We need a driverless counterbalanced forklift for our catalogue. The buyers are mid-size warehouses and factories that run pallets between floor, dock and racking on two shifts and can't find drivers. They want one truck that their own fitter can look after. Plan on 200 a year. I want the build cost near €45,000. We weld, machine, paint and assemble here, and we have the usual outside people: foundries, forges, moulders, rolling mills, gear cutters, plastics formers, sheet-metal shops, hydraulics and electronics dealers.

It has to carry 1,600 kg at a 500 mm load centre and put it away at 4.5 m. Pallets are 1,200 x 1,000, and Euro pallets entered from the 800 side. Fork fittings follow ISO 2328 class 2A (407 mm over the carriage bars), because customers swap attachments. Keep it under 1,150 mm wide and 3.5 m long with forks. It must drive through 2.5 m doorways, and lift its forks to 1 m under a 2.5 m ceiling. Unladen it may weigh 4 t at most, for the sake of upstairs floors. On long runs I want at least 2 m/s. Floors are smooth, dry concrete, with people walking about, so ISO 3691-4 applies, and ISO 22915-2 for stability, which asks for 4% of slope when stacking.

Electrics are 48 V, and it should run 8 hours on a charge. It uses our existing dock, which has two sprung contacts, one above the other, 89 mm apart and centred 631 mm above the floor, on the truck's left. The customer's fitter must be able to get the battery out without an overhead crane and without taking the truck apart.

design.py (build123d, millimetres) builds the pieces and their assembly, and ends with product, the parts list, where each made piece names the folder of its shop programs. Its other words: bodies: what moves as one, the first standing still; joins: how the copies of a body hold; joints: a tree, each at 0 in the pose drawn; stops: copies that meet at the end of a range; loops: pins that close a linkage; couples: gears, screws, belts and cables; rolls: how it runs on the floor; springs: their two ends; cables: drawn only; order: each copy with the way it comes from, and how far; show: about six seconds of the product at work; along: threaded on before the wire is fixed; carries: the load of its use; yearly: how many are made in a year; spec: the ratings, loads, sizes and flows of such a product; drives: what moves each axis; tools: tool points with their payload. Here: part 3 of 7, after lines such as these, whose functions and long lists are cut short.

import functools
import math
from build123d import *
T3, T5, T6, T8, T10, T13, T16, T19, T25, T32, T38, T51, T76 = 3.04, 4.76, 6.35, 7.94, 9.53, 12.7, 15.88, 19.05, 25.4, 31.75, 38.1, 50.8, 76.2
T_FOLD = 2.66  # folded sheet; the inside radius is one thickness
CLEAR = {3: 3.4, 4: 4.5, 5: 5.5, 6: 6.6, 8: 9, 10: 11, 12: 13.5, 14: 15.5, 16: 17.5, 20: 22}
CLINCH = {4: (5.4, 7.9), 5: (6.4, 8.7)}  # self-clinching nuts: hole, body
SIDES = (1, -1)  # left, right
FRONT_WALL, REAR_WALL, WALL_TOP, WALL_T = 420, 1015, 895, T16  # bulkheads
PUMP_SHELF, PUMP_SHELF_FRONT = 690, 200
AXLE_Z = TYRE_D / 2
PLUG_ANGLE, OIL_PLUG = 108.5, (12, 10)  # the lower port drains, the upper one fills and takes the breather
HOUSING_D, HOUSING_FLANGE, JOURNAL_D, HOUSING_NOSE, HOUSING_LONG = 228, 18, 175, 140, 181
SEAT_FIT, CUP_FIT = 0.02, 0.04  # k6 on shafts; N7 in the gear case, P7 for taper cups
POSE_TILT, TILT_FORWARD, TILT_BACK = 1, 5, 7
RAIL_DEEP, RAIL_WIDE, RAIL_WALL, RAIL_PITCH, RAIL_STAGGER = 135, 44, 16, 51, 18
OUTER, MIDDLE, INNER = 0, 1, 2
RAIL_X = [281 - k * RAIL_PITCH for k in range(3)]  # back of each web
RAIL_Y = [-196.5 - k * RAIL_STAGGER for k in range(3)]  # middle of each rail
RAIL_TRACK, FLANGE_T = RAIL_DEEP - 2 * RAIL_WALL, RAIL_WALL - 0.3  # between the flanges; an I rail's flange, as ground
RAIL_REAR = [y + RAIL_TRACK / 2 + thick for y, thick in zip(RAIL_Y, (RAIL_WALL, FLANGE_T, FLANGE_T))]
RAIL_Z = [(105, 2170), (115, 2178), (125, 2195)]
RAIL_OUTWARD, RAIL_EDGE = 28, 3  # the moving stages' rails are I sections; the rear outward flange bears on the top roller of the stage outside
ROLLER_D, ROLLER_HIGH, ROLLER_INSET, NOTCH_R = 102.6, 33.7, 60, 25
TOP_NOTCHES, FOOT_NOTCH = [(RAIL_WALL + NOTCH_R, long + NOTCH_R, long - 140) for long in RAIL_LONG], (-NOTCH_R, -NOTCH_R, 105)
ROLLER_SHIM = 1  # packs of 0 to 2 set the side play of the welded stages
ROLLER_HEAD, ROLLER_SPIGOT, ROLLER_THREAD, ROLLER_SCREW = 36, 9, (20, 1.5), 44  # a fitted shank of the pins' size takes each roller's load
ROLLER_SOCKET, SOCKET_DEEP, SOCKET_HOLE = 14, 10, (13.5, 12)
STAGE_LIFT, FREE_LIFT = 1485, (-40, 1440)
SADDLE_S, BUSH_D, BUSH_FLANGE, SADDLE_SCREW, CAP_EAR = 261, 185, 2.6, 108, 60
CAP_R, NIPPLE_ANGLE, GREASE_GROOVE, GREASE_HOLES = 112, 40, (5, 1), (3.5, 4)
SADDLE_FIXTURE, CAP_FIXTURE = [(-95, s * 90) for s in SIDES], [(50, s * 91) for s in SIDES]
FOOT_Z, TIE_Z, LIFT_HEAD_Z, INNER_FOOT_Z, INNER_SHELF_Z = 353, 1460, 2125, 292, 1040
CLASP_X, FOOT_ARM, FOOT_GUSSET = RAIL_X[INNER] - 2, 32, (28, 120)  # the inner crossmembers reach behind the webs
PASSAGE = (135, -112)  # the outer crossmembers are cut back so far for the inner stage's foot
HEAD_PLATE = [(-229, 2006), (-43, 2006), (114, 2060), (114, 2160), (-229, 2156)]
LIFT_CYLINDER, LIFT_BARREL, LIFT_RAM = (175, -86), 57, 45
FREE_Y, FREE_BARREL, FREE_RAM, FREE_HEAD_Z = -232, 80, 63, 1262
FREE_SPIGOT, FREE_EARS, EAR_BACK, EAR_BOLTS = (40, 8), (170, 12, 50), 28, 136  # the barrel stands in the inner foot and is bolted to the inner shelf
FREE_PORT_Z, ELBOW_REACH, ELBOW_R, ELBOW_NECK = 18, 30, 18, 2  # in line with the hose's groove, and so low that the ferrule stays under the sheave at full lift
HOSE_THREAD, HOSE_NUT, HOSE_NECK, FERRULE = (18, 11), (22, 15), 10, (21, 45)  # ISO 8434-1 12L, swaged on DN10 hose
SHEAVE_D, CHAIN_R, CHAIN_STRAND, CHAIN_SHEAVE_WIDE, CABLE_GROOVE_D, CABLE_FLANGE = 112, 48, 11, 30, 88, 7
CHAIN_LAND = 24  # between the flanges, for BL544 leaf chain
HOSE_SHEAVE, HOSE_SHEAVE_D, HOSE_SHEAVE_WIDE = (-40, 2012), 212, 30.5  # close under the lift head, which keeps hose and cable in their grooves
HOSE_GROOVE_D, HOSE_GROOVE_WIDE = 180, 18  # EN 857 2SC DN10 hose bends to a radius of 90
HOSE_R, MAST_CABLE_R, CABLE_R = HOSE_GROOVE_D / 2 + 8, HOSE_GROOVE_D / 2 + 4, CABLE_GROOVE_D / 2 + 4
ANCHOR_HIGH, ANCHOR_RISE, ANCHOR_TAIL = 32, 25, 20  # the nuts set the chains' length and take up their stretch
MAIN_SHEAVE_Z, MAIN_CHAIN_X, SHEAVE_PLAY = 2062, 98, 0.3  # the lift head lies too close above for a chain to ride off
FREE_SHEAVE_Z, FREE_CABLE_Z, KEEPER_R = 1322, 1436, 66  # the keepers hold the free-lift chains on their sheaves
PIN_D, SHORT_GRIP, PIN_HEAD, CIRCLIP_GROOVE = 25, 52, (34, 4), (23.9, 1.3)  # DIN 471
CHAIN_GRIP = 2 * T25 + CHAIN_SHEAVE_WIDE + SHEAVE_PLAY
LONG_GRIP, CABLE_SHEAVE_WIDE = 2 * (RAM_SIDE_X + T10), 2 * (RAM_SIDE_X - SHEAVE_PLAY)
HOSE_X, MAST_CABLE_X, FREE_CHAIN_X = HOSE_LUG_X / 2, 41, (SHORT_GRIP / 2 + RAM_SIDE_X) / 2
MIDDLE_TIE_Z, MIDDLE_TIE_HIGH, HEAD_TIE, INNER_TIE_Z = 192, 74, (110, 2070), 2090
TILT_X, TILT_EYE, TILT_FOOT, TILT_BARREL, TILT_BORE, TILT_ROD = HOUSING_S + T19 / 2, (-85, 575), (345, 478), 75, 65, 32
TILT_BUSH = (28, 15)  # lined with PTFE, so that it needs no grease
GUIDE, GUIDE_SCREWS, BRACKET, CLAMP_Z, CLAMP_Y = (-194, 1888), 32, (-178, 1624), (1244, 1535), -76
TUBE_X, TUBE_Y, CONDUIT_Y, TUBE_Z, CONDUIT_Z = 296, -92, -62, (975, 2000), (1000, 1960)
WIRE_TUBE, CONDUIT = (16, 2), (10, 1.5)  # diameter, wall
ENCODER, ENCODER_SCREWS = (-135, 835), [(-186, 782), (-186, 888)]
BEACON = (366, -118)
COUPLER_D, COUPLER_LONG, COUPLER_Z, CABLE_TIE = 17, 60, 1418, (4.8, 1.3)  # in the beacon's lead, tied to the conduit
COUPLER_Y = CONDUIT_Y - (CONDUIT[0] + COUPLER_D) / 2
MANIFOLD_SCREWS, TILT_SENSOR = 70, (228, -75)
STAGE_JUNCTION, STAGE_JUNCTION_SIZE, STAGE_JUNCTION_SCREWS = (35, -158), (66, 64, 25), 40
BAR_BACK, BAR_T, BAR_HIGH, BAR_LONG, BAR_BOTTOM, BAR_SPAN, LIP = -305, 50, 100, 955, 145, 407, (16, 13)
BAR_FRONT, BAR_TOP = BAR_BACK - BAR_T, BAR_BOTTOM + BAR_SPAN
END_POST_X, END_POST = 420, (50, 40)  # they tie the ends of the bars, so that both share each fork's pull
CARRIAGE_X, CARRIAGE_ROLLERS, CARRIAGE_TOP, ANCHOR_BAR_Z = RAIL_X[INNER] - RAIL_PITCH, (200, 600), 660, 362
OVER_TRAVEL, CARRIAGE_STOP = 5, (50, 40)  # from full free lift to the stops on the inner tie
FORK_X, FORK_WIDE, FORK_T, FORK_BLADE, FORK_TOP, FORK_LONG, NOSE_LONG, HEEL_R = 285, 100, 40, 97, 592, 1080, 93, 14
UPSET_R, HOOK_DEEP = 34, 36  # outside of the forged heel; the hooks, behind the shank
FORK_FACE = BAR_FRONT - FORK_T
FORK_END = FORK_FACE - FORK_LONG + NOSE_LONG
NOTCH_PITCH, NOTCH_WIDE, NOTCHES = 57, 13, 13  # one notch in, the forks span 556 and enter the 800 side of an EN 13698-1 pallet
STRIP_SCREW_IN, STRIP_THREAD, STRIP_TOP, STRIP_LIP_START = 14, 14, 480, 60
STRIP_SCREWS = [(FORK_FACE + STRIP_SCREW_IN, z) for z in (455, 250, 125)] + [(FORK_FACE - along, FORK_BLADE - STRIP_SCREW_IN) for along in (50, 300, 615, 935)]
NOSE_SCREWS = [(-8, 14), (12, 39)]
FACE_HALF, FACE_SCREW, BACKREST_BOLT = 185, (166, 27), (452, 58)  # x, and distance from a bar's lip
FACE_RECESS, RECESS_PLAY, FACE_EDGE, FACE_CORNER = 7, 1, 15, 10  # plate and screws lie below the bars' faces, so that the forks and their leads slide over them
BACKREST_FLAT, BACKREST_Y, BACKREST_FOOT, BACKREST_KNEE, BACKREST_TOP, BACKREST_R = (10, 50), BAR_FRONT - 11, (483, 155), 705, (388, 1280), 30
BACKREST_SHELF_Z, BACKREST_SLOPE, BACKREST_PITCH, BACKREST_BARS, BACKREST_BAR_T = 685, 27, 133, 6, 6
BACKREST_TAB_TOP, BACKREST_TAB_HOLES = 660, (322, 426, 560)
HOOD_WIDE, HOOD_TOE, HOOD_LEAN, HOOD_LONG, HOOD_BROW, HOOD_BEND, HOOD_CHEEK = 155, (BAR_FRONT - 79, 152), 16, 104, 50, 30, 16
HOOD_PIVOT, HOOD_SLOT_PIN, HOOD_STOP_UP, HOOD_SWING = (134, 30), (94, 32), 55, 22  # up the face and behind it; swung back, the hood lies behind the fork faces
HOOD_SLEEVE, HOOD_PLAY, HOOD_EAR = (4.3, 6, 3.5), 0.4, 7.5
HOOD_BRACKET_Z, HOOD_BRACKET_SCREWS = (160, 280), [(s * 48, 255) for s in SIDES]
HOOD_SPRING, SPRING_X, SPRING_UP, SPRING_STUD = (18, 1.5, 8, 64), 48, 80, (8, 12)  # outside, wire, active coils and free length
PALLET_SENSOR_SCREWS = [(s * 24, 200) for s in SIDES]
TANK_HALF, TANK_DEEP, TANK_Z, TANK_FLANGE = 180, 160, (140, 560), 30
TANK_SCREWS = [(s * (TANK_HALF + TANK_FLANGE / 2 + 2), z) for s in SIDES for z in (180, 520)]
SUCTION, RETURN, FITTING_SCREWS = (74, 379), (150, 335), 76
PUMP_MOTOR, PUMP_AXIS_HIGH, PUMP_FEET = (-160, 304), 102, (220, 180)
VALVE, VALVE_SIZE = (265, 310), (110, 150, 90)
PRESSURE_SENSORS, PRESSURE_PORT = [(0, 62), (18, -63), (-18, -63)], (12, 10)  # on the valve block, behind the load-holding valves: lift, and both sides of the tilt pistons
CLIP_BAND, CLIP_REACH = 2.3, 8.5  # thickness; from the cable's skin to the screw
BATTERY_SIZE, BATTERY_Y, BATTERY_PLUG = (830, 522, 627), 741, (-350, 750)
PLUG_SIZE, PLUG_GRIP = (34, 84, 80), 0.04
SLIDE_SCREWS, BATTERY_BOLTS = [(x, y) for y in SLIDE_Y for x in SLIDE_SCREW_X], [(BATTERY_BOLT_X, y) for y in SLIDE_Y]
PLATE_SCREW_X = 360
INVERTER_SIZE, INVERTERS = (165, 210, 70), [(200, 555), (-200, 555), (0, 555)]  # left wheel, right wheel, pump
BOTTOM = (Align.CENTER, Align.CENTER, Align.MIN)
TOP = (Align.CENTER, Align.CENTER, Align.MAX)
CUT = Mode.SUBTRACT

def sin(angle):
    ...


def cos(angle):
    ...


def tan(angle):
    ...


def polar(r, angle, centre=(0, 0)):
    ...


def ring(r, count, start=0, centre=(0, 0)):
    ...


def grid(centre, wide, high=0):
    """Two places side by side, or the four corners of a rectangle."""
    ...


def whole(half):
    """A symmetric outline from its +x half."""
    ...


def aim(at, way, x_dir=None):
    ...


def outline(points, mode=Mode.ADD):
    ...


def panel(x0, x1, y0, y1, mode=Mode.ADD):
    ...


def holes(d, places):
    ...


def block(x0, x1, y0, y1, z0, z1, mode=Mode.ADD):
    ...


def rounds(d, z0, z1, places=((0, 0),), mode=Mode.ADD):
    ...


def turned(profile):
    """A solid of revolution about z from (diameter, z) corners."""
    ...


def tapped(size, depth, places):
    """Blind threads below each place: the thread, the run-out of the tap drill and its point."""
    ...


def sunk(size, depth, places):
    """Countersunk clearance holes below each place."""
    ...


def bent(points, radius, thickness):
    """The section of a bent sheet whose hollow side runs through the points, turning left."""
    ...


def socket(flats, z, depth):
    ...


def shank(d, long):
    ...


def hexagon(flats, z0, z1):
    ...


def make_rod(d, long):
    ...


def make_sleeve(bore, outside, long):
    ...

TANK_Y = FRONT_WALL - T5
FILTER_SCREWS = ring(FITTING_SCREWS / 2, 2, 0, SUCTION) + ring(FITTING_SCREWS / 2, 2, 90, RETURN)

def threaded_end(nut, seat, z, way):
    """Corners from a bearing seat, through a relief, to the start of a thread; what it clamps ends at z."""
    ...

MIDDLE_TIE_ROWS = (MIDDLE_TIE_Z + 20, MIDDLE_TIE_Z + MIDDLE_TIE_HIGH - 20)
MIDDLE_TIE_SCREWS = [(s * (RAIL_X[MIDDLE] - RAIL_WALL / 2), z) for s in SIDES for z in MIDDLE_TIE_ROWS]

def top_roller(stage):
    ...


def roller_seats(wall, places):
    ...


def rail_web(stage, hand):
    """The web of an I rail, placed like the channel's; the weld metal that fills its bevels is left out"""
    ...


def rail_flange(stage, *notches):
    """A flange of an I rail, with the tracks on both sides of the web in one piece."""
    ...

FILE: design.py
def make_right_inner_rail():
    return rail_web(INNER, -1)


def make_middle_front_flange():
    return rail_flange(MIDDLE, TOP_NOTCHES[MIDDLE])


def make_middle_rear_flange():
    with BuildPart() as flange:
        add(rail_flange(MIDDLE, FOOT_NOTCH))
        with Locations(*[aim((0, RAIL_WALL / 2, z - RAIL_Z[MIDDLE][0]), (1, 0, 0)) for z in MIDDLE_TIE_ROWS]):
            Hole(10 / 2)
    return flange.part


def make_rail_flange():
    """The inner rails' front flange, which no roller passes through."""
    return rail_flange(INNER)


def make_inner_rear_flange():
    return rail_flange(INNER, FOOT_NOTCH)


def make_roller_hub():
    """A combined roller's hub, with the side-thrust roller on its end; it bolts on z = 0."""
    d, fitted, deep = ROLLER_THREAD[0], ROLLER_SPIGOT + 1, ROLLER_SCREW - RAIL_WALL
    return turned([(PIN_D + 1, 0), (58, 0), (58, 2), (52, 2), (52, 28), (58, 28), (58, 31), (34, 31), (30, ROLLER_HIGH), (0, ROLLER_HIGH),
                   (0, deep), (d, deep), (d, fitted), (PIN_D, fitted), (PIN_D, 0.5)])


ROLLER_BEARS = -RAIL_WALL - ROLLER_SHIM - ROLLER_SPIGOT - 3


def roller_screw_blank():
    fitted, d, (hole, deep) = PIN_D - SEAT_FIT, ROLLER_THREAD[0], SOCKET_HOLE
    return turned([(0, -deep - hole / 2 * tan(20)), (hole, -deep), (hole, 0), (ROLLER_HEAD - 1, 0), (ROLLER_HEAD - 1, -0.5),
                   (fitted, (fitted - ROLLER_HEAD) / 2), *threaded_end(ROLLER_THREAD, fitted, ROLLER_BEARS, -1), (d, 1.2 - ROLLER_SCREW),
                   (d - 2.4, -ROLLER_SCREW), (0, -ROLLER_SCREW)])


@functools.cache
def make_roller_screw():
    """The roller's stub axle: its shank fits the reamed rail and the hub, and its thread clamps them. The head lies flush on z = 0."""
    with BuildPart() as screw:
        add(roller_screw_blank())
        socket(ROLLER_SOCKET, 0, SOCKET_DEEP)
    return screw.part


def make_roller_ring():
    return turned([(52.1, 2.05), (ROLLER_D - 6, 2.05), (ROLLER_D, 5), (ROLLER_D, 25), (ROLLER_D - 6, 27.95), (52.1, 27.95)])

BUSH_SEAT = BUSH_D - SEAT_FIT
NIPPLE_SEAT = aim((*polar(CAP_R, NIPPLE_ANGLE), T25 / 2), (*polar(1, NIPPLE_ANGLE), 0))


def saddle_outline():
    with BuildSketch() as plate:
        panel(RAIL_REAR[OUTER], 0, RAIL_Z[OUTER][0] - AXLE_Z, FOOT_Z - AXLE_Z)
    return plate.sketch


def make_mast_saddle():
    with BuildPart() as saddle:
        extrude(saddle_outline(), amount=T25)
        Hole(BUSH_SEAT / 2)
        rounds(CLEAR[6], 0, T25, SADDLE_FIXTURE, CUT)
        tapped(12, 24, [aim((0, s * SADDLE_SCREW, T25 / 2), (1, 0, 0)) for s in SIDES])
    return saddle.part


def cap_outline():
    with BuildSketch() as plate:
        Circle(CAP_R)
        panel(-CAP_R, 0, -CAP_R, CAP_R, CUT)
        panel(0, CAP_EAR, -SADDLE_SCREW - 14, SADDLE_SCREW + 14)
    return plate.sketch


def make_mast_cap():
    with BuildPart() as cap:
        extrude(cap_outline(), amount=T25)
        Hole(BUSH_SEAT / 2)
        rounds(CLEAR[6], 0, T25, CAP_FIXTURE, CUT)
        with Locations(*[aim((CAP_EAR, s * SADDLE_SCREW, T25 / 2), (1, 0, 0)) for s in SIDES]):
            Hole(CLEAR[12] / 2, CAP_EAR)
        with Locations(NIPPLE_SEAT):
            Hole(3, CAP_R - BUSH_D / 2 + 1)
    return cap.part


BUSH_BORE = JOURNAL_D + 0.1
GROOVE_Z = [(T25 + s * GREASE_GROOVE[0]) / 2 for s in (-1, 1)]


def mast_bush_blank():
    (low, high), deep = GROOVE_Z, 2 * GREASE_GROOVE[1]
    return turned([(BUSH_BORE + 2, -BUSH_FLANGE), (BUSH_D + 14, -BUSH_FLANGE), (BUSH_D + 14, 0), (BUSH_D, 0),
                   (BUSH_D, low), (BUSH_D - deep, low), (BUSH_D - deep, high), (BUSH_D, high), (BUSH_D, T25 - 0.5), (BUSH_D - 1, T25), (BUSH_BORE, T25),
                   (BUSH_BORE, high), (BUSH_BORE + deep, high), (BUSH_BORE + deep, low), (BUSH_BORE, low), (BUSH_BORE, 1 - BUSH_FLANGE)])


def make_mast_bush():
    """Grease goes from the cap's nipple round the outer groove, and through the holes to the inner one."""
    d, count = GREASE_HOLES
    with BuildPart() as bush:
        add(mast_bush_blank())
        with Locations(*[aim((x, y, T25 / 2), (x, y, 0)) for x, y in ring(BUSH_D / 2, count, 45)]):
            Hole(d / 2, BUSH_D - JOURNAL_D)
    return bush.part


def outer_crossmember(back):
    x, y = RAIL_X[OUTER], RAIL_REAR[OUTER]
    return whole([(PASSAGE[0], PASSAGE[1]), (PASSAGE[0] + 10, y), (x, y), (x, y + 22), (x - 40, back)])


LIFT_CYLINDERS = grid((0, LIFT_CYLINDER[1]), 2 * LIFT_CYLINDER[0])
MANIFOLD = (0, LIFT_CYLINDER[1] + 6)
TIE_GLAND, TIE_UNION, UNION_ENDS = (HOSE_X, HOSE_SHEAVE[0] + MAST_CABLE_R), (-HOSE_X, HOSE_SHEAVE[0] + HOSE_R), (-60, 32)


def make_mast_foot():
    with BuildPart() as foot:
        with BuildSketch():
            outline(outer_crossmember(-45))
            holes(CLEAR[16], LIFT_CYLINDERS)
        extrude(amount=T38)
        tapped(6, 14, [(x, y, T38) for x, y in grid(MANIFOLD, MANIFOLD_SCREWS)])
        tapped(4, 10, [(TILT_SENSOR[0], TILT_SENSOR[1] + s * 20, T38) for s in SIDES])
    return foot.part


def make_mast_tie():
    """Steadies the lift cylinders and anchors the main chains, the free lift's hose and the carriage's cable."""
    with BuildPart() as tie:
        with BuildSketch():
            outline(outer_crossmember(-6))
            with Locations((0, TIE_UNION[1] - 25)):
                RectangleRounded(100, 110, 20)
            holes(LIFT_BARREL + 1, LIFT_CYLINDERS)
            holes(CLEAR[16], grid((0, LIFT_CYLINDER[1] + CHAIN_R), 2 * MAIN_CHAIN_X))
            holes(16, [TIE_GLAND])
            holes(20, [TIE_UNION])
        extrude(amount=T38)
    return tie.part


def make_cable_gland():
    with BuildPart() as gland:
        add(turned([(0, -8), (16, -8), (16, 0), (15.2, 0), (15.2, 5.5), (21.2, 5.5), (21.2, 20), (15.2, 25), (0, 25)]))
        hexagon(19, 0, 3.5)
        Hole(5)
    return gland.part


def make_hose_union():
    """Its hexagon seats on z = 0; a hose is screwed to each end."""
    d, (low, high) = HOSE_THREAD[0], UNION_ENDS
    with BuildPart() as union:
        add(turned([(0, low), (d, low), (d, -24), (20, -24), (20, 0), (d, 0), (d, high), (0, high)]))
        hexagon(27, 0, 10)
        Hole(5)
    return union.part


def swivel_nut():
    """The nipple that it draws on ends on z = 0."""
    (d, deep), (flats, long) = HOSE_THREAD, HOSE_NUT
    hexagon(flats, -deep, long - deep)
    rounds(d, -deep, 0, mode=CUT)
    rounds(8, 0, long - deep, mode=CUT)


def ferrule(neck):
    d, long = FERRULE
    return turned([(8, 0), (12, 0), (12, neck), (d - 2, neck), (d, neck + 1), (d, neck + long), (8, neck + long)])


def make_hose_end():
    with BuildPart() as end:
        swivel_nut()
        add(ferrule(HOSE_NECK))
    return end.part


def make_hose_elbow():
    """The hose leaves along x."""
    straight = ELBOW_REACH - ELBOW_R
    with BuildPart() as elbow:
        swivel_nut()
        add(make_sleeve(8, 12, straight))
        revolve(elbow.faces().sort_by(Axis.Z)[-1], Axis((ELBOW_R, 0, straight), (0, 1, 0)), 90)
        with Locations(aim((ELBOW_R, 0, ELBOW_REACH), (1, 0, 0))):
            add(ferrule(ELBOW_NECK))
    return elbow.part


def make_tilt_lug():
    with BuildPart() as lug:
        with BuildSketch():
            outline([(RAIL_REAR[OUTER], TILT_EYE[1] - 55), (TILT_EYE[0] + 12, TILT_EYE[1] - 26), (TILT_EYE[0] + 12, TILT_EYE[1] + 26), (RAIL_REAR[OUTER], TILT_EYE[1] + 55)])
            with Locations(TILT_EYE):
                Circle(30)
            holes(TILT_BUSH[0] - SEAT_FIT, [TILT_EYE])
        extrude(amount=T19)
    return lug.part


def make_head_spacer():
    with BuildPart() as spacer:
        with BuildSketch():
            panel(RAIL_Y[OUTER] - RAIL_DEEP / 2 + 10, RAIL_REAR[OUTER] - 8, HEAD_PLATE[0][1] - 6, RAIL_Z[OUTER][1] - 8)
            holes(ROLLER_HEAD + 4, [top_roller(OUTER)])
        extrude(amount=T25)
    return spacer.part


def make_head_plate():
    with BuildPart() as plate:
        with BuildSketch() as shape:
            outline([(HEAD_PLATE[0][0] - 14, HEAD_PLATE[0][1]), *HEAD_PLATE[1:4], (HEAD_PLATE[4][0] - 14, HEAD_PLATE[4][1])])
            fillet(shape.vertices(), 8)
            holes(ROLLER_HEAD + 1, [top_roller(OUTER)])
        extrude(amount=T25)
    return plate.part


def flat_bar(half, high, thickness):
    with BuildPart() as bar:
        block(-half, half, 0, high, 0, thickness)
    return bar.part


def make_head_tie():
    return flat_bar(RAIL_X[OUTER] + T25, 80, T25)


def make_middle_tie():
    """Screwed on once the inner stage is in"""
    with BuildPart() as tie:
        add(flat_bar(RAIL_X[MIDDLE] + 5, MIDDLE_TIE_HIGH, T16))
        sunk(10, T16, [aim((x, z - MIDDLE_TIE_Z, 0), (0, 0, -1)) for x, z in MIDDLE_TIE_SCREWS])
    return tie.part


def make_inner_tie():
    return flat_bar(RAIL_X[INNER] - 4, 110, T16)


def make_carriage_stop():
    """It stands over a roller plate, so that a fork caught on a rack can't push the carriage out of its rails."""
    long, high = CARRIAGE_STOP
    with BuildPart() as stop:
        block(-long, 0, 0, high, 0, T19)
    return stop.part


def make_lift_head():
    x, y = RAIL_X[MIDDLE] - 4, RAIL_REAR[MIDDLE]
    with BuildPart() as head:
        with BuildSketch():
            outline(whole([(x, y), (x, -70), (x - 30, -40)]))
            panel(-TUBE_X - 8, -x, TUBE_Y - 14, TUBE_Y + 14)  # takes the draw wire
            holes(CLEAR[16], LIFT_CYLINDERS)
            holes(CLEAR[5], [(-TUBE_X, TUBE_Y)])
        extrude(amount=T25)
    return head.part


def make_sheave_lug():
    with BuildPart() as lug:
        with BuildSketch():
            panel(-30, 30, 0, LIFT_HEAD_Z - MAIN_SHEAVE_Z)
            Circle(30)
            holes(PIN_D, [(0, 0)])
        extrude(amount=T25)
        with BuildSketch(Plane.XZ):  # a set screw keeps the pin from turning
            with Locations((0, T25 / 2)):
                Circle(4)
        extrude(amount=31, mode=CUT)
    return lug.part


def make_hose_lug():
    high = LIFT_HEAD_Z - HOSE_SHEAVE[1]
    with BuildPart() as lug:
        with BuildSketch():
            outline([(-25, 0), (25, 0), (-6, high), (-66, high)])
            Circle(25)
            holes(PIN_D, [(0, 0)])
        extrude(amount=T10)
    return lug.part


def inner_crossmember(front, arm, back=()):
    """It clasps the inner rails' rear flanges, is welded all round to their tips and backs, and fills the room that the carriage leaves."""
    y, tip = RAIL_REAR[INNER], RAIL_X[INNER] - RAIL_WIDE
    with BuildSketch() as plan:
        outline(whole([*front, (104, y - 21), (tip, y - FLANGE_T + RAIL_EDGE), (tip, y), (CLASP_X, y), (CLASP_X, y + arm), *back]))
        fillet([plan.vertices().sort_by_distance((s * tip, y))[0] for s in SIDES], RAIL_EDGE - 1)
    return plan.sketch


def make_inner_foot():
    (x, y), (spigot, deep) = PASSAGE, FREE_SPIGOT
    with BuildPart() as foot:
        with BuildSketch():
            add(inner_crossmember([(42, FREE_Y), (70, -214)], FOOT_ARM, [(x + 6, RAIL_REAR[INNER] + FOOT_ARM), (x - 4, y - 4)]))
            with Locations((0, FREE_Y)):
                Circle(42)
            holes(CLEAR[16], [(0, FREE_Y), *grid((0, LIFT_CYLINDER[1] - CHAIN_R), 2 * MAIN_CHAIN_X)])
        extrude(amount=T76)
        rounds(spigot, T76 - deep - 1, T76, [(0, FREE_Y)], CUT)
        tapped(5, 12, [(*at, T76) for at in grid(STAGE_JUNCTION, STAGE_JUNCTION_SCREWS)])
    return foot.part


def make_foot_gusset():
    """It stands on the inner foot in line with a rail's web, and leads the foot's twist into it."""
    deep, high = FOOT_GUSSET
    with BuildPart() as gusset:
        with BuildSketch():
            outline([(0, 0), (deep, 0), (deep, 20), (6, high), (0, high)])
        extrude(amount=T16)
    return gusset.part


def make_stage_junction():
    with BuildPart() as box:
        Box(*STAGE_JUNCTION_SIZE, align=BOTTOM)
        fillet(box.edges().filter_by(Axis.Z), 4)
        rounds(CLEAR[5], 0, STAGE_JUNCTION_SIZE[2], grid((0, 0), STAGE_JUNCTION_SCREWS), CUT)
    return box.part


def make_inner_shelf():
    with BuildPart() as shelf:
        with BuildSketch():
            add(inner_crossmember([(FREE_EARS[0] / 2 + 3, FREE_Y + EAR_BACK)], T16))
            holes(FREE_BARREL + 1, [(0, FREE_Y)])
            holes(CLEAR[16], grid((0, FREE_Y + CHAIN_R), 2 * FREE_CHAIN_X))
            with Locations((0, FREE_Y + CHAIN_R - 5)):
                SlotOverall(28, 18, rotation=90, mode=CUT)  # for the carriage's cable
        extrude(amount=T76)
        tapped(12, 28, [aim((s * EAR_BOLTS / 2, FREE_Y + EAR_BACK, T76 / 2), (0, -1, 0)) for s in SIDES])
    return shelf.part


def barrel(outside, ram, long, stroke, depth):
    """A single-acting cylinder's barrel; the ram's collar travels between two shoulders."""
    bore = ram + 5
    return turned([(0, 28), (16, 28), (16, 0), (outside, 0), (outside, long), (ram + 0.1, long), (ram + 0.1, depth + stroke + 20),
                   (bore, depth + stroke + 20), (bore, depth), (0, depth)])


def ram(d, long):
    return turned([(0, 0), (d + 4.9, 0), (d + 4.9, 20), (d, 20), (d, long), (16, long), (16, long - 26), (0, long - 26)])


LIFT_BASE, FREE_BASE, TIE_TOP = FOOT_Z + T38, INNER_FOOT_Z + T76, TIE_Z + T38
LIFT_DEPTH, FREE_DEPTH = 60, 50
EAR_Z, FREE_PORT = INNER_SHELF_Z + T76 / 2, (-HOSE_X, HOSE_SHEAVE[0] - HOSE_R - ELBOW_REACH - FREE_Y, FREE_PORT_Z)  # the end of the port, from the barrel's seat
FREE_RAM_Z = FREE_BASE + FREE_DEPTH - FREE_LIFT[0] / 2


def make_lift_barrel():
    return barrel(LIFT_BARREL, LIFT_RAM, LIFT_HEAD_Z - LIFT_BASE - 50, STAGE_LIFT, LIFT_DEPTH)


def make_lift_ram():
    return ram(LIFT_RAM, LIFT_HEAD_Z - LIFT_BASE - LIFT_DEPTH)


def make_free_lift_barrel():
    (spigot, deep), (wide, thick, high), (x, y, z), (nipple, long) = FREE_SPIGOT, FREE_EARS, FREE_PORT, HOSE_THREAD
    with BuildPart() as part:
        with BuildSketch(Plane.XZ.offset(-EAR_BACK)):
            with Locations((0, EAR_Z - FREE_BASE)):
                RectangleRounded(wide, high, 8)
            holes(CLEAR[12], grid((0, EAR_Z - FREE_BASE), EAR_BOLTS))
        extrude(amount=thick)
        rounds(FREE_BARREL - 2, 0, FREE_HEAD_Z, mode=CUT)
        add(barrel(FREE_BARREL, FREE_RAM, FREE_HEAD_Z - FREE_BASE - 26, (FREE_LIFT[1] - FREE_LIFT[0]) / 2, FREE_DEPTH))
        add(turned([(16, -deep), (spigot - 2, -deep), (spigot - 0.2, 1 - deep), (spigot - 0.2, 0), (16, 0)]))
        block(x - 13, x + 13, 20, y - long - 3, z - 13, z + 13)  # port with the hose-burst valve
        with Locations(aim(FREE_PORT, (0, 1, 0))):
            Cylinder(nipple / 2, long + 3, align=TOP)
        block(26, 52, 8, 36, 28, 52)  # head of the position sensor
    return part.part


def make_free_lift_ram():
    return ram(FREE_RAM, FREE_HEAD_Z - FREE_RAM_Z)


CHEEK_GAP = SHORT_GRIP / 2 - T10
GUARD_ROD = (-52, FREE_CABLE_Z - FREE_SHEAVE_Z + 40)  # from the chain sheaves' pin
KEEPERS = [polar(KEEPER_R, 90 + s * 45) for s in SIDES]
CHEEK_FOOT, CHEEK_HALF = FREE_HEAD_Z + T25 - FREE_SHEAVE_Z, 34


def make_ram_head():
    with BuildPart() as head:
        with BuildSketch():
            Rectangle(SHORT_GRIP, 76)
        extrude(amount=T25)
        sunk(16, T25, [(0, 0, T25)])
    return head.part


def make_ram_cheek():
    """The chain sheaves' pin stands on its origin."""
    x, z = KEEPERS[1]
    with BuildPart() as plate:
        with BuildSketch() as shape:
            outline(whole([(CHEEK_HALF, CHEEK_FOOT), (CHEEK_HALF, 10), (x + 13, z - 8), (x + 13, z + 13)]))
            fillet([v for v in shape.vertices() if v.Y > 0], 10)
            holes(PIN_D, [(0, 0)])
            holes(8, KEEPERS)
        extrude(amount=T10)
        with Locations(aim((-CHEEK_HALF, 0, T10 / 2), (-1, 0, 0))):  # a set screw keeps the pin from turning
            Hole(2.5, CHEEK_HALF)
    return plate.part


def make_ram_side():
    """It closes a chain sheave in on the outside and carries the cable sheave; the chain sheaves' pin stands on its origin."""
    cable = FREE_CABLE_Z - FREE_SHEAVE_Z
    with BuildPart() as plate:
        with BuildSketch() as shape:
            outline([(-CHEEK_HALF, -34), (CHEEK_HALF, -34), (60, 36), (60, cable + 62), (-20, cable + 62), (-66, cable + 52), (-66, cable + 26),
                     (-40, cable - 10), (-60, 60), (-60, 36)])
            fillet(shape.vertices(), 10)
            holes(PIN_D, [(0, 0), (0, cable)])
            holes(CLEAR[8], [GUARD_ROD, *KEEPERS])
        extrude(amount=T10)
    return plate.part


def sheave(outside, bore, groove, wide, land):
    side = (wide - land) / 2
    return turned([(bore + 1, 0), (outside - 1, 0), (outside, 0.5), (outside, side), (groove, side), (groove, wide - side), (outside, wide - side),
                   (outside, wide - 0.5), (outside - 1, wide), (bore + 1, wide), (bore, wide - 0.5), (bore, 0.5)])


def make_chain_sheave():
    return sheave(SHEAVE_D, 28, 2 * CHAIN_R - CHAIN_STRAND, CHAIN_SHEAVE_WIDE, CHAIN_LAND)


def make_cable_sheave():
    return sheave(SHEAVE_D, PIN_D + 0.2, CABLE_GROOVE_D, CABLE_SHEAVE_WIDE, CABLE_SHEAVE_WIDE - 2 * CABLE_FLANGE)


def make_hose_sheave():
    return sheave(HOSE_SHEAVE_D, PIN_D + 0.2, HOSE_GROOVE_D, HOSE_SHEAVE_WIDE, HOSE_GROOVE_WIDE)


def pin(grip):
    """The underside of its head lies on z = 0."""
    d, (head, high), (groove, wide) = PIN_D - 0.05, PIN_HEAD, CIRCLIP_GROOVE
    end = -grip - wide - 3.1
    return turned([(0, high), (head - 1, high), (head, high - 0.5), (head, 0), (d, 0), (d, -grip - 0.1), (groove, -grip - 0.1),
                   (groove, -grip - 0.1 - wide), (d, -grip - 0.1 - wide), (d, end + 1), (d - 2, end), (0, end)])


def make_short_pin():
    return pin(SHORT_GRIP)


def make_chain_pin():
    return pin(CHAIN_GRIP)


def make_long_pin():
    return pin(LONG_GRIP)


def anchor_rod(plate):
    return round(ANCHOR_RISE + plate + ANCHOR_TAIL)


def make_chain_anchor(plate):
    with BuildPart() as anchor:
        add(make_rod(16, anchor_rod(plate)))
        block(-13, 13, -10, 10, 0, ANCHOR_HIGH)
        fillet(anchor.edges().filter_by(Axis.X).group_by(Axis.Z)[-1], 7)
    return anchor.part


def tilt_eye(tilt):
    """The mast's eye at so many degrees forward."""
    y, z = TILT_EYE[0], TILT_EYE[1] - AXLE_Z
    return y * cos(tilt) - z * sin(tilt), AXLE_Z + y * sin(tilt) + z * cos(tilt)


TILT_LONG = math.dist(tilt_eye(POSE_TILT), TILT_FOOT)
TILT_STROKE = (math.dist(tilt_eye(-TILT_BACK), TILT_FOOT) - TILT_LONG, math.dist(tilt_eye(TILT_FORWARD), TILT_FOOT) - TILT_LONG)
TILT_PISTON, TILT_GLAND, TILT_PORTS = (160, 195), 285, (90, 245)  # along the cylinder from its foot


def clevis(z, way):
    """A fork about a pin along x; its root lies toward way."""
    with BuildPart() as fork:
        with BuildSketch(Plane.YZ):
            with Locations((0, z)):
                Circle(27)
            panel(-27, 27, z, z + way * 56)
            holes(PIN_D, [(0, z)])
        extrude(amount=SHORT_GRIP / 2, both=True)
        block(-T19 / 2 - 0.3, T19 / 2 + 0.3, -30, 30, z - way * 30, z + way * 42, CUT)
    return fork.part


def make_tilt_barrel():
    low, high = TILT_PISTON[0] + TILT_STROKE[0], TILT_PISTON[1] + TILT_STROKE[1]
    with BuildPart() as part:
        add(turned([(0, 55), (TILT_BARREL - 10, 55), (TILT_BARREL, 60), (TILT_BARREL, TILT_GLAND - 25), (TILT_BARREL + 6, TILT_GLAND - 25), (TILT_BARREL + 6, TILT_GLAND),
                    (TILT_ROD + 0.1, TILT_GLAND), (TILT_ROD + 0.1, high), (TILT_BORE, high), (TILT_BORE, low), (0, low)]))
        add(clevis(0, 1))
        with Locations(*[aim((0, -35, z), (0, -1, 0)) for z in TILT_PORTS]):
            Cylinder(11, 21, align=BOTTOM)
    return part.part


def make_tilt_rod():
    with BuildPart() as part:
        rounds(TILT_BORE - 0.1, *TILT_PISTON)
        rounds(TILT_ROD, TILT_PISTON[1], TILT_LONG - 72)
        rounds(24, TILT_LONG - 72, TILT_LONG - 44)
    return part.part


def make_tilt_rod_end():
    with BuildPart() as part:
        add(clevis(TILT_LONG, -1))
        hexagon(41, TILT_LONG - 72, TILT_LONG - 56)
        rounds(24, TILT_LONG - 72, TILT_LONG - 44, mode=CUT)
    return part.part


def make_lift_manifold():
    with BuildPart() as manifold:
        block(-45, 45, -22, 22, 0, 44)
        rounds(CLEAR[6], 0, 44, grid((0, 0), MANIFOLD_SCREWS), CUT)
        rounds(20, 44, 56, grid((0, 0), 32))
    return manifold.part


def make_tilt_sensor():
    with BuildPart() as sensor:
        block(-12, 12, -26, 26, 0, 4)
        block(-12, 12, -14, 14, 4, 22)
        rounds(CLEAR[4], 0, 4, [(0, s * 20) for s in SIDES], CUT)
    return sensor.part


BEACON_SCREWS = grid((BEACON[1], GUIDE[1]), GUIDE_SCREWS)


def make_guide_block():
    with BuildPart() as part:
        Box(60, 40, T25, align=BOTTOM)
    return part.part


def make_guide_arm():
    with BuildPart() as arm:
        with BuildSketch():
            with Locations((52, 0)):
                RectangleRounded(164, 34, 4)
            holes(6, [(y - GUIDE[0], 0) for y, _ in BEACON_SCREWS])
        extrude(amount=T5)
    return arm.part


def make_slotted_bracket():
    with BuildPart() as bracket:
        with BuildSketch():
            SlotOverall(92, 44, rotation=90)
            panel(0, 100, -30, 30)
            with Locations(*[(80, s * 14) for s in SIDES]):
                SlotOverall(20, 11, rotation=90, mode=CUT)
        extrude(amount=T5)
    return bracket.part


def make_clamp_bar():
    with BuildPart() as bar:
        with BuildSketch():
            panel(RAIL_REAR[OUTER] - CLAMP_Y, 46, -19, 19)
            holes(6, [(0, 0)])
            with Locations((46, 0)):
                SlotOverall(28, 12, mode=CUT)
        extrude(amount=T6)
    return bar.part


CLAMP_X = RAIL_X[OUTER]


def make_tube_clamp():
    """A twin clamp; its foot lies on z = 0 and the tubes run along y."""
    high = TUBE_X - CLAMP_X
    with BuildPart() as clamp:
        block(-29, 25, -14, 14, 0, 2 * high)
        Hole(CLEAR[6] / 2)
        with BuildSketch(Plane.XZ):
            for y, d in ((TUBE_Y, WIRE_TUBE[0]), (CONDUIT_Y, CONDUIT[0])):
                with Locations((y - CLAMP_Y, high)):
                    Circle(d / 2)
        extrude(amount=15, both=True, mode=CUT)
    return clamp.part


def make_wire_guide():
    bore = WIRE_TUBE[0] - 2 * WIRE_TUBE[1] + 0.04
    return turned([(3, -10), (bore - 1, -10), (bore, -9), (bore, 0), (WIRE_TUBE[0], 0), (WIRE_TUBE[0], 3), (3, 3)])


def make_wire_tube():
    return make_sleeve(WIRE_TUBE[0] - 2 * WIRE_TUBE[1], WIRE_TUBE[0], TUBE_Z[1] - TUBE_Z[0])


def make_conduit():
    return make_sleeve(CONDUIT[0] - 2 * CONDUIT[1], CONDUIT[0], CONDUIT_Z[1] - CONDUIT_Z[0])


def make_height_encoder():
    """A draw-wire encoder; its back lies on z = 0, x points forward and y up."""
    nozzle = (ENCODER[0] - TUBE_Y, TUBE_X - RAIL_X[OUTER])
    with BuildPart() as encoder:
        with BuildSketch():
            RectangleRounded(120, 124, 6)
            holes(CLEAR[6], [(ENCODER[0] - y, z - ENCODER[1]) for y, z in ENCODER_SCREWS])
        extrude(amount=30)
        add(turned([(0, 30), (120, 30), (120, 52), (110, 58), (0, 58)]))
        with Locations(aim((nozzle[0], 62, nozzle[1]), (0, 1, 0))):
            add(turned([(0, 0), (16, 0), (16, 22), (22, 22), (22, 42), (17, 44), (20, 48), (20, TUBE_Z[0] - ENCODER[1] - 62), (0, TUBE_Z[0] - ENCODER[1] - 62)]))
    return encoder.part


BEACON_Z, BEACON_STUD = GUIDE[1] + 17, 22
ARM_FACE = RAIL_X[OUTER] + T25 + T5


def make_beacon_shelf():
    """A folded angle; its leg is screwed to the guide arm."""
    leg = ARM_FACE + T3 - BEACON[0]
    with BuildPart() as shelf:
        with BuildSketch(Plane.XZ):
            add(bent([(0, 0), (leg, 0), (leg, -28)], T3, T3))
        extrude(amount=28, both=True)
        rounds(72, 0, T3)
        Hole(CLEAR[12] / 2)
        with Locations(*[aim((leg, y - BEACON[1], z + T3 - BEACON_Z), (1, 0, 0)) for y, z in BEACON_SCREWS]):
            Hole(CLEAR[6] / 2, T3)
    return shelf.part


def make_cable_coupler():
    """A mated M12 plug and socket, IEC 61076-2-101."""
    return turned([(d, s * z) for s in (-1, 1) for d, z in [(COUPLER_D, 9), (15, 9), (15, 20), (9, COUPLER_LONG / 2), (0, COUPLER_LONG / 2)][::s]])


def make_cable_tie():
    """Drawn tight round the coupler, which stands on the origin, and the conduit."""
    (wide, thick), apart = CABLE_TIE, CONDUIT_Y - COUPLER_Y
    lean = math.degrees(math.asin((COUPLER_D - CONDUIT[0]) / 2 / apart))
    with BuildPart() as tie:
        with BuildSketch():
            panel(-3, 3, apart, apart + CONDUIT[0] / 2 + 6)
            for out, mode in ((thick, Mode.ADD), (0, CUT)):
                large, small = COUPLER_D / 2 + out, CONDUIT[0] / 2 + out
                with BuildSketch(mode=mode):
                    outline(whole([polar(large, lean), polar(small, lean, (0, apart))]))
                    Circle(large)
                    with Locations((0, apart)):
                        Circle(small)
        extrude(amount=wide / 2, both=True)
    return tie.part


def make_beacon_stem():
    return turned([(0, -BEACON_STUD), (12, -BEACON_STUD), (12, 0), (54, 0), (54, 26), (30, 44), (22, 46), (22, 80), (32, 82), (32, 104), (22, 106), (22, 120), (50, 126), (50, 134), (44, 134), (44, 144), (0, 144)])


def make_beacon_lens():
    return turned([(0, 144), (44, 144), (44, 134), (50, 134), (50, 222), (0, 222)])


def make_beacon_cap():
    return turned([(0, 222), (50, 222), (50, 234), (44, 240), (0, 240)])


# ================================================================ carriage, backrest and forks
NOTCH_X = [NOTCH_PITCH * (k - NOTCHES // 2) for k in range(NOTCHES)]
FORK_INNER, LATCH_PIN_Y = FORK_X - FORK_WIDE / 2, BAR_FRONT + LIP[0] / 2


def make_carriage_bar():
    """The face lies on z = 0 and the top of the lip on y = 0."""
    half = BAR_LONG / 2
    with BuildPart() as bar:
        block(-half, half, -BAR_HIGH, 0, -BAR_T, 0)
        block(-half, half, -LIP[1], 0, -BAR_T, -LIP[0], CUT)
        for x in NOTCH_X:
            block(x - NOTCH_WIDE / 2, x + NOTCH_WIDE / 2, -LIP[1], 0, -LIP[0], 0, CUT)
        with BuildSketch() as recess:
            panel(-FACE_HALF - RECESS_PLAY, FACE_HALF + RECESS_PLAY, -BAR_HIGH, RECESS_PLAY - FACE_EDGE)
            fillet(recess.vertices().group_by(Axis.Y)[-1], FACE_CORNER)
        extrude(amount=-FACE_RECESS, mode=CUT)
        tapped(6, 16, [(x, y, -FACE_RECESS) for x, y in grid((0, -FACE_SCREW[1]), 2 * FACE_SCREW[0])])
        tapped(12, 22, grid((0, -BACKREST_BOLT[1]), 2 * BACKREST_BOLT[0]))
    return bar.part


def make_carriage_post():
    with BuildPart() as post:
        Box(*END_POST, BAR_SPAN - 2 * BAR_HIGH, align=BOTTOM)
    return post.part


def roller_plate(hand):
    y = RAIL_Y[INNER]
    with BuildPart() as plate:
        with BuildSketch():
            outline([(BAR_BACK, BAR_BOTTOM + LIP[1]), (y + 42, BAR_BOTTOM + LIP[1]), (y + 42, CARRIAGE_TOP), (y - 42, CARRIAGE_TOP), (BAR_BACK, CARRIAGE_TOP - 50)])
        extrude(amount=T19)
        roller_seats(T19, [aim((y, z, T19 * (hand < 0)), (0, 0, -hand)) for z in CARRIAGE_ROLLERS])
    return plate.part


def make_left_roller_plate():
    return roller_plate(1)


def make_right_roller_plate():
    return roller_plate(-1)


JUNCTION_SCREWS = grid((0, ANCHOR_BAR_Z + T38 / 2), 150)


def make_anchor_bar():
    with BuildPart() as bar:
        with BuildSketch():
            panel(T19 - CARRIAGE_X, CARRIAGE_X - T19, BAR_BACK, FREE_Y - 26)
            holes(2 * 46, [(0, FREE_Y)])
            holes(CLEAR[16], grid((0, FREE_Y - CHAIN_R), 2 * FREE_CHAIN_X))
        extrude(amount=T38)
        tapped(5, 10, [aim((x, BAR_BACK, T38 / 2), (0, -1, 0)) for x, _ in JUNCTION_SCREWS])
    return bar.part


def make_junction_box():
    with BuildPart() as box:
        block(-84, 84, -12, 12, 0, 4)
        block(-60, 60, -40, 15, 0, 30)
        rounds(CLEAR[5], 0, 4, [(x, 0) for x, _ in JUNCTION_SCREWS], CUT)
    return box.part


def fork_band(wide, top, outside_r=None):
    """A band along the working faces of a fork."""
    with BuildSketch() as band:
        outline([(FORK_END, FORK_BLADE), (FORK_END, FORK_BLADE - wide), (FORK_FACE + wide, FORK_BLADE - wide), (FORK_FACE + wide, top), (FORK_FACE, top), (FORK_FACE, FORK_BLADE)])
        for corner, radius in (((FORK_FACE, FORK_BLADE), HEEL_R), ((FORK_FACE + wide, FORK_BLADE - wide), outside_r or HEEL_R + wide)):
            fillet(band.vertices().sort_by_distance((*corner, 0))[0], radius)
    return band.sketch


def fork(hand):
    """A forged arm with an upset heel and machined hooks, ISO 2328 class 2A; the forge taps it for the strip and the latch."""
    back, finger = BAR_FRONT + HOOK_DEEP, BAR_FRONT + LIP[0] + 0.5
    low = BAR_BOTTOM - 1
    with BuildPart() as part:
        with BuildSketch():
            add(fork_band(FORK_T, FORK_TOP, UPSET_R))
            outline([(BAR_FRONT, FORK_TOP), (BAR_FRONT, BAR_TOP), (finger, BAR_TOP), (finger, BAR_TOP - LIP[1] + 1), (back, BAR_TOP - LIP[1] + 1), (back, FORK_TOP - 14), (back - 14, FORK_TOP)])
            outline([(BAR_FRONT, low), (BAR_FRONT, FORK_BLADE + HEEL_R), (back - 12, FORK_BLADE + HEEL_R), (back, low - 20), (back, low + LIP[1]), (finger, low + LIP[1]), (finger, low)])
        extrude(amount=FORK_WIDE)
        tapped(6, STRIP_THREAD, [aim((y, z, FORK_WIDE * (hand < 0)), (0, 0, -hand)) for y, z in STRIP_SCREWS])
        with Locations(aim((LATCH_PIN_Y, FORK_TOP, FORK_WIDE / 2), (0, 1, 0))):
            Hole(6, FORK_TOP - BAR_TOP)  # latch pin
    return part.part


def make_left_fork():
    return fork(1)


def make_right_fork():
    return fork(-1)


def fork_nose(hand):
    half = (FORK_WIDE + T10 + T3) / 2
    with BuildPart() as nose:
        with BuildSketch() as plan:
            with BuildLine():
                Polyline((half, 0), (0, 0), (0, -NOSE_LONG), (27, -NOSE_LONG))
                ThreePointArc((27, -NOSE_LONG), (47, -50), (half, 0))
            make_face()
            mirror(about=Plane.YZ)
            fillet(plan.vertices().group_by(Axis.Y)[0], 10)
        extrude(amount=T10)
        sunk(5, T10, [(hand * x, -y, T10) for x, y in NOSE_SCREWS])
    return nose.part


def make_left_fork_nose():
    return fork_nose(1)


def make_right_fork_nose():
    return fork_nose(-1)


def fork_strip(wide, thickness):
    with BuildPart() as strip:
        with BuildSketch():
            add(fork_band(wide, STRIP_TOP))
            holes(CLEAR[6], STRIP_SCREWS)
        extrude(amount=thickness)
    return strip.part


def make_strip_spacer():
    return fork_strip(2 * STRIP_SCREW_IN, T10)


def make_strip_cover():
    return fork_strip(FORK_T, T3)


def make_strip_lip():
    """It closes the tip sensor's cable way from below."""
    with BuildPart() as lip:
        block(0, T10, FORK_END, FORK_FACE - STRIP_LIP_START, 0, T3)
    return lip.part


def make_tip_sensor():
    """It hangs under the nose on z = 0."""
    with BuildPart() as sensor:
        block(-20, 20, -48, -4, -18, 0)
        rounds(5, -12, 0, [(s * x, -y) for s in SIDES for x, y in NOSE_SCREWS], CUT)
        with Locations(aim((0, -48, -10), (0, -1, 0))):
            Cylinder(5, 2, align=BOTTOM)
    return sensor.part


def make_latch_pin():
    drop = FORK_TOP - BAR_TOP + LIP[1] - 3
    with BuildPart() as latch:
        add(turned([(0, -drop), (8, -drop), (8, -30), (12, -30), (12, 0), (18, 0), (18, 8), (9, 8), (9, 18), (0, 18)]))
        with Locations((0, 0, 20)):
            Cylinder(4.5, 42, rotation=(0, 90, 0))
    return latch.part


FACE_SCREWS = grid((0, BAR_BOTTOM + BAR_SPAN / 2), 2 * FACE_SCREW[0], BAR_SPAN - 2 * FACE_SCREW[1])

PALLET_CABLE_HOLE, FORK_LEAD_Z = (0, 262), ANCHOR_BAR_Z - 9


def make_face_plate():
    with BuildPart() as plate:
        with BuildSketch():
            with Locations((0, BAR_BOTTOM + BAR_SPAN / 2)):
                RectangleRounded(2 * FACE_HALF, BAR_SPAN - 2 * FACE_EDGE, FACE_CORNER)
            holes(CLEAR[6], FACE_SCREWS)
            holes(CLINCH[5][0], HOOD_BRACKET_SCREWS)
            holes(CLEAR[4], PALLET_SENSOR_SCREWS)
            holes(13, [PALLET_CABLE_HOLE])
        extrude(amount=T3)
    return plate.part


HOOD = Plane((0, *HOOD_TOE), (1, 0, 0), (0, -cos(HOOD_LEAN), sin(HOOD_LEAN)))  # outer face of the hood; y runs up it
FACE_BACK = BAR_FRONT + FACE_RECESS
FACE_FRONT = FACE_BACK - T3


def hood_point(up, deep):
    """A point behind the hood's face, as (y, z)."""
    return tuple(HOOD.from_local_coords((0, up, -deep)))[1:]


def swung(point, angle):
    """A point (y, z) of the hood, turned back about its pivot."""
    y, z = hood_point(*HOOD_PIVOT)
    return y + (point[0] - y) * cos(angle) - (point[1] - z) * sin(angle), z + (point[0] - y) * sin(angle) + (point[1] - z) * cos(angle)


HOOD_SCREWS = [hood_point(*HOOD_PIVOT), hood_point(*HOOD_SLOT_PIN), swung(hood_point(HOOD_STOP_UP, HOOD_CHEEK + HOOD_SLEEVE[1] / 2), HOOD_SWING)]  # pivot, front stop, rear stop
BRACKET_HALF = HOOD_WIDE / 2 - T_FOLD - HOOD_PLAY
SPRING_LEAN, SPRING_HEAD = HOOD_LEAN / 2, hood_point(SPRING_UP, T_FOLD)
SPRING_FOOT = (FACE_FRONT - T_FOLD, SPRING_HEAD[1] - (FACE_FRONT - T_FOLD - SPRING_HEAD[0]) * tan(SPRING_LEAN))
SPRING_TOE = HOOD_SPRING[0] / 2 * tan(SPRING_LEAN)  # each end stands on its rim
SPRING_FITTED = math.dist(SPRING_FOOT, SPRING_HEAD) - 2 * SPRING_TOE


def make_hood():
    """A sprung flap: the load pushes it back in front of the pallet sensor."""
    half, t, hole = HOOD_WIDE / 2 - T_FOLD, T_FOLD, HOOD_SLEEVE[1] + HOOD_PLAY
    pivot, pin = (Vector(up, -deep) for up, deep in (HOOD_PIVOT, HOOD_SLOT_PIN))
    with BuildPart() as hood:
        with BuildSketch(Plane.XZ):
            add(bent([(half, -HOOD_CHEEK), (half, -t), (-half, -t), (-half, -HOOD_CHEEK)], t, t))
        extrude(amount=8 - HOOD_LONG)
        with BuildSketch(Plane.YZ):
            add(bent([polar(HOOD_BROW, -HOOD_BEND, (HOOD_LONG, -t)), (HOOD_LONG, -t), (0, -t)], t, t))
        extrude(amount=half - t, both=True)
        with BuildSketch(Plane.YZ.offset(half), Plane.YZ.offset(-half - t)):  # ears
            outline([(HOOD_STOP_UP + 9, -2 * t), (HOOD_STOP_UP + 9, -HOOD_CHEEK), (pin.X - HOOD_EAR, pin.Y - HOOD_EAR), (pivot.X + HOOD_EAR, pivot.Y - HOOD_EAR),
                     (pivot.X + HOOD_EAR, pivot.Y + HOOD_EAR), (HOOD_LONG + 9, -2 * t)])
        extrude(amount=t)
        with BuildSketch(Plane.YZ):
            with Locations(pivot):
                Circle(hole / 2)
            SlotArc(Edge.make_three_point_arc(*[pivot + (pin - pivot).rotate(Axis.Z, -k * (HOOD_SWING + 2)) for k in (0, 0.5, 1)]), hole)
        extrude(amount=HOOD_WIDE, both=True, mode=CUT)
    return hood.part


def make_hood_bracket():
    """Its back lies on z = 0 against the face plate; y is the height."""
    half, t, (low, high) = BRACKET_HALF - T_FOLD, T_FOLD, HOOD_BRACKET_Z
    pivot, front, rear = screws = [(z, FACE_FRONT - y) for y, z in HOOD_SCREWS]
    with BuildPart() as bracket:
        with BuildSketch(Plane.XZ.offset(-low)):
            add(bent([(-half, 80), (-half, t), (half, t), (half, 80)], t, t))
        extrude(amount=low - high)
        with BuildSketch(Plane.YZ) as side:
            outline([(low, 0), (high, 0), (high, pivot[1] + HOOD_EAR), (pivot[0], pivot[1] + HOOD_EAR), (front[0], front[1] + 10), (low, rear[1] + 8)])
            fillet(side.vertices().sort_by_distance((high, pivot[1] + HOOD_EAR))[0], HOOD_EAR - 1)
            holes(CLINCH[4][0], screws)
        extrude(amount=HOOD_WIDE, both=True, mode=Mode.INTERSECT)
        rounds(CLEAR[5], 0, t, HOOD_BRACKET_SCREWS, CUT)
        rounds(3, 0, t, PALLET_SENSOR_SCREWS, CUT)
        rounds(13, 0, t, [PALLET_CABLE_HOLE], CUT)
    return bracket.part


def make_hood_spring():
    outside, wire, _, _ = HOOD_SPRING
    return make_sleeve(outside - 2 * wire, outside, SPRING_FITTED)


def make_pallet_sensor():
    with BuildPart() as sensor:
        block(-31, 31, -38, 8, 0, 5)
        block(-17, 17, -30, 8, 5, 28)
        rounds(CLEAR[3], 0, 5, [(x, 0) for x, _ in PALLET_SENSOR_SCREWS], CUT)
    return sensor.part


BACKREST_LINE = whole([BACKREST_FOOT, (BACKREST_FOOT[0], BACKREST_KNEE), BACKREST_TOP])
BACKREST_BOLT_Z = (BAR_TOP - BACKREST_BOLT[1], BAR_BOTTOM + BACKREST_BOLT[1])
BACKREST_HALF = BACKREST_FOOT[0] - BACKREST_FLAT[0] / 2
BACKREST_SEAT = BACKREST_SHELF_Z + BACKREST_BAR_T / 2 / cos(BACKREST_SLOPE)
BACKREST_BAR_LONG = BACKREST_TOP[1] - BACKREST_FLAT[0] / 2 - BACKREST_SEAT


def make_backrest_rim():
    with BuildPart() as rim:
        with BuildLine() as line:
            FilletPolyline(*BACKREST_LINE, radius=BACKREST_R)
        with BuildSketch(Plane((*BACKREST_FOOT, 0), (1, 0, 0), (0, 1, 0))):
            Rectangle(*BACKREST_FLAT)
        sweep(path=line.line)
    return rim.part


def make_backrest_shelf():
    with BuildPart() as shelf:
        Box(2 * BACKREST_HALF, 55, BACKREST_BAR_T)
    return shelf.part


def make_backrest_bar():
    with BuildPart() as bar:
        rise = BACKREST_FLAT[1] / 2 * tan(BACKREST_SLOPE)
        with BuildSketch(Plane.XZ):
            outline([(-BACKREST_FLAT[1] / 2, -rise), (BACKREST_FLAT[1] / 2, rise), (BACKREST_FLAT[1] / 2, BACKREST_BAR_LONG), (-BACKREST_FLAT[1] / 2, BACKREST_BAR_LONG)])
        extrude(amount=BACKREST_BAR_T / 2, both=True)
    return bar.part


def make_backrest_tab():
    """It runs up the inside of the rim; y is the height."""
    half = BACKREST_HALF - BACKREST_BOLT[0]
    with BuildPart() as tab:
        with BuildSketch():
            panel(-half, half, BACKREST_FOOT[1], BACKREST_TAB_TOP)
            holes(CLEAR[12], [(0, z) for z in BACKREST_BOLT_Z])
            holes(CLEAR[8], [(0, z) for z in BACKREST_TAB_HOLES])
        extrude(amount=T6)
    return tab.part


# ================================================================ hydraulics and electrics
SHELF_TOP = PUMP_SHELF + T13
PUMP_X = PUMP_MOTOR[0] + 160


def make_tank_back():
    with BuildPart() as back:
        with BuildSketch():
            with Locations((0, sum(TANK_Z) / 2)):
                RectangleRounded(2 * (TANK_HALF + TANK_FLANGE), TANK_Z[1] - TANK_Z[0] + 24, 8)
            holes(CLEAR[8], TANK_SCREWS)
        extrude(amount=T5)
    return back.part


def make_tank_shell():
    half, deep = TANK_HALF - T_FOLD, TANK_DEEP - T_FOLD
    with BuildPart() as shell:
        extrude(bent([(-half, 0), (-half, -deep), (half, -deep), (half, 0)], T_FOLD, T_FOLD), amount=TANK_Z[1] - TANK_Z[0])
    return shell.part


def make_tank_bottom():
    with BuildPart() as end:
        with BuildSketch():
            panel(-TANK_HALF - 4, TANK_HALF + 4, -TANK_DEEP - 4, 0)
            holes(OIL_PLUG[0], [(0, -TANK_DEEP / 2)])  # drain
        extrude(amount=T10)
    return end.part


def make_tank_top():
    with BuildPart() as end:
        with BuildSketch():
            panel(-TANK_HALF - 6, TANK_HALF + 6, -TANK_DEEP - 4, 0)
            holes(52, [(x, y - TANK_Y) for x, y in (SUCTION, RETURN)])
            holes(6, [(x, y - TANK_Y) for x, y in FILTER_SCREWS])
        extrude(amount=T10)
    return end.part


def tank_fitting(drop, head):
    with BuildPart() as fitting:
        with BuildSketch():
            SlotOverall(FITTING_SCREWS + 20, 62)
            holes(CLEAR[6], grid((0, 0), FITTING_SCREWS))
        extrude(amount=6)
        rounds(50, -drop, 0)
        rounds(58, 6, head)
    return fitting.part


def make_suction_strainer():
    return tank_fitting(360, 16)


def make_return_filter():
    return tank_fitting(170, 40)


def make_pump_motor():
    """It stands on its feet on z = 0, with the shaft along x."""
    with BuildPart() as motor:
        with Locations(aim((0, 0, PUMP_AXIS_HIGH), (1, 0, 0))):
            add(turned([(0, -160), (130, -160), (156, -146), (156, 148), (170, 148), (170, 160), (0, 160)]))
        for x in SIDES:
            block(x * (PUMP_FEET[0] / 2 - 16), x * (PUMP_FEET[0] / 2 + 16), -PUMP_FEET[1] / 2 - 13, PUMP_FEET[1] / 2 + 13, 0, 12)
            block(x * (PUMP_FEET[0] / 2 - 16), x * (PUMP_FEET[0] / 2 + 16), -55, 55, 12, 60)
        block(-60, 60, -22, 22, PUMP_AXIS_HIGH + 70, PUMP_AXIS_HIGH + 92)  # terminals and the encoder's plug
        rounds(CLEAR[10], 0, 12, grid((0, 0), *PUMP_FEET), CUT)
        with Locations(*[aim((160, s * 53, PUMP_AXIS_HIGH), (1, 0, 0)) for s in SIDES]):
            Hole(5, 20)
    return motor.part


def make_gear_pump():
    """SAE A flange on z = 0."""
    with BuildPart() as pump:
        with BuildSketch():
            SlotOverall(130, 70)
            holes(CLEAR[10], grid((0, 0), 106))
        extrude(amount=14)
        with BuildSketch():
            RectangleRounded(82, 100, 18)
        extrude(amount=115)
    return pump.part


def make_valve_block():
    wide, deep, high = VALVE_SIZE
    with BuildPart() as valve:
        Box(wide, deep, high, align=BOTTOM)
        rounds(38, high, high + 62, grid((0, 0), 44, 60))  # coils: lift, lower, tilt forward, tilt back
        rounds(CLEAR[8], 0, high, grid((0, 0), wide - 20, deep - 20), CUT)
        rounds(PRESSURE_PORT[0], high - PRESSURE_PORT[1] - 2, high, PRESSURE_SENSORS, CUT)
    return valve.part


def make_pressure_sensor():
    d, long = PRESSURE_PORT
    with BuildPart() as sensor:
        add(turned([*shank(d, long), (d, 0), (19, 0), (19, 55), (12, 55), (12, 68), (0, 68)]))
        hexagon(19, 0, 10)
    return sensor.part


def make_cable_clip(d):
    """A rubber-lined P-clip; its screw stands on the origin and the cable runs along y."""
    r = d / 2 + CLIP_BAND
    axis = (-d / 2 - CLIP_REACH, r)
    with BuildPart() as clip:
        with BuildSketch(Plane.XZ):
            panel(axis[0], 6, 0, 1.6)
            with Locations(axis):
                Circle(r)
            holes(d, [axis])
        extrude(amount=6, both=True)
        Hole(CLEAR[5] / 2)
    return clip.part


def make_battery():
    wide, deep, high = BATTERY_SIZE
    x, y = BATTERY_PLUG[0], BATTERY_PLUG[1] - BATTERY_Y
    with BuildPart() as battery:
        Box(wide, deep, high, align=BOTTOM)
        fillet(battery.edges().filter_by(Axis.Z), 10)
        with BuildSketch(Plane.XY.offset(high)):  # seam of the lid
            RectangleRounded(wide - 30, deep - 30, 10)
            RectangleRounded(wide - 38, deep - 38, 6, mode=CUT)
        extrude(amount=-3, mode=CUT)
        block(-wide / 2, x + 45, y - 70, y + 70, high - 115, high, CUT)
        with BuildSketch(Plane.XY.offset(high - 130)):  # socket, which grips the plug
            with Locations((x, y)):
                RectangleRounded(PLUG_SIZE[0] - PLUG_GRIP, PLUG_SIZE[1] - PLUG_GRIP, 6 - PLUG_GRIP / 2)
        extrude(amount=15, mode=CUT)
        with Locations(*[aim((s * wide / 2, k * 200, high - 45), (s, 0, 0)) for s in SIDES for k in SIDES]):
            Hole(12.5, 20)  # for the hooks that lift or draw it, DIN 43531
        for bolt_x, bolt_y in BATTERY_BOLTS:
            block(bolt_x - 16, -wide / 2, bolt_y - BATTERY_Y - 30, bolt_y - BATTERY_Y + 30, 0, 10)
            rounds(CLEAR[12], 0, 10, [(bolt_x, bolt_y - BATTERY_Y)], CUT)
    return battery.part


def make_battery_plug():
    with BuildPart() as plug:
        Box(*PLUG_SIZE, align=BOTTOM)
        fillet(plug.edges().filter_by(Axis.Z), 6)
    return plug.part


def unit_screws(place, size):
    return grid(place, size[0] - 14)


def inverter_screws(place):
    return grid(place, INVERTER_SIZE[0] - 16, INVERTER_SIZE[1] - 16)


PLATE_SCREWS = [(s * PLATE_SCREW_X, y + WALL_T / 2) for s in SIDES for y in (FRONT_WALL, REAR_WALL)]
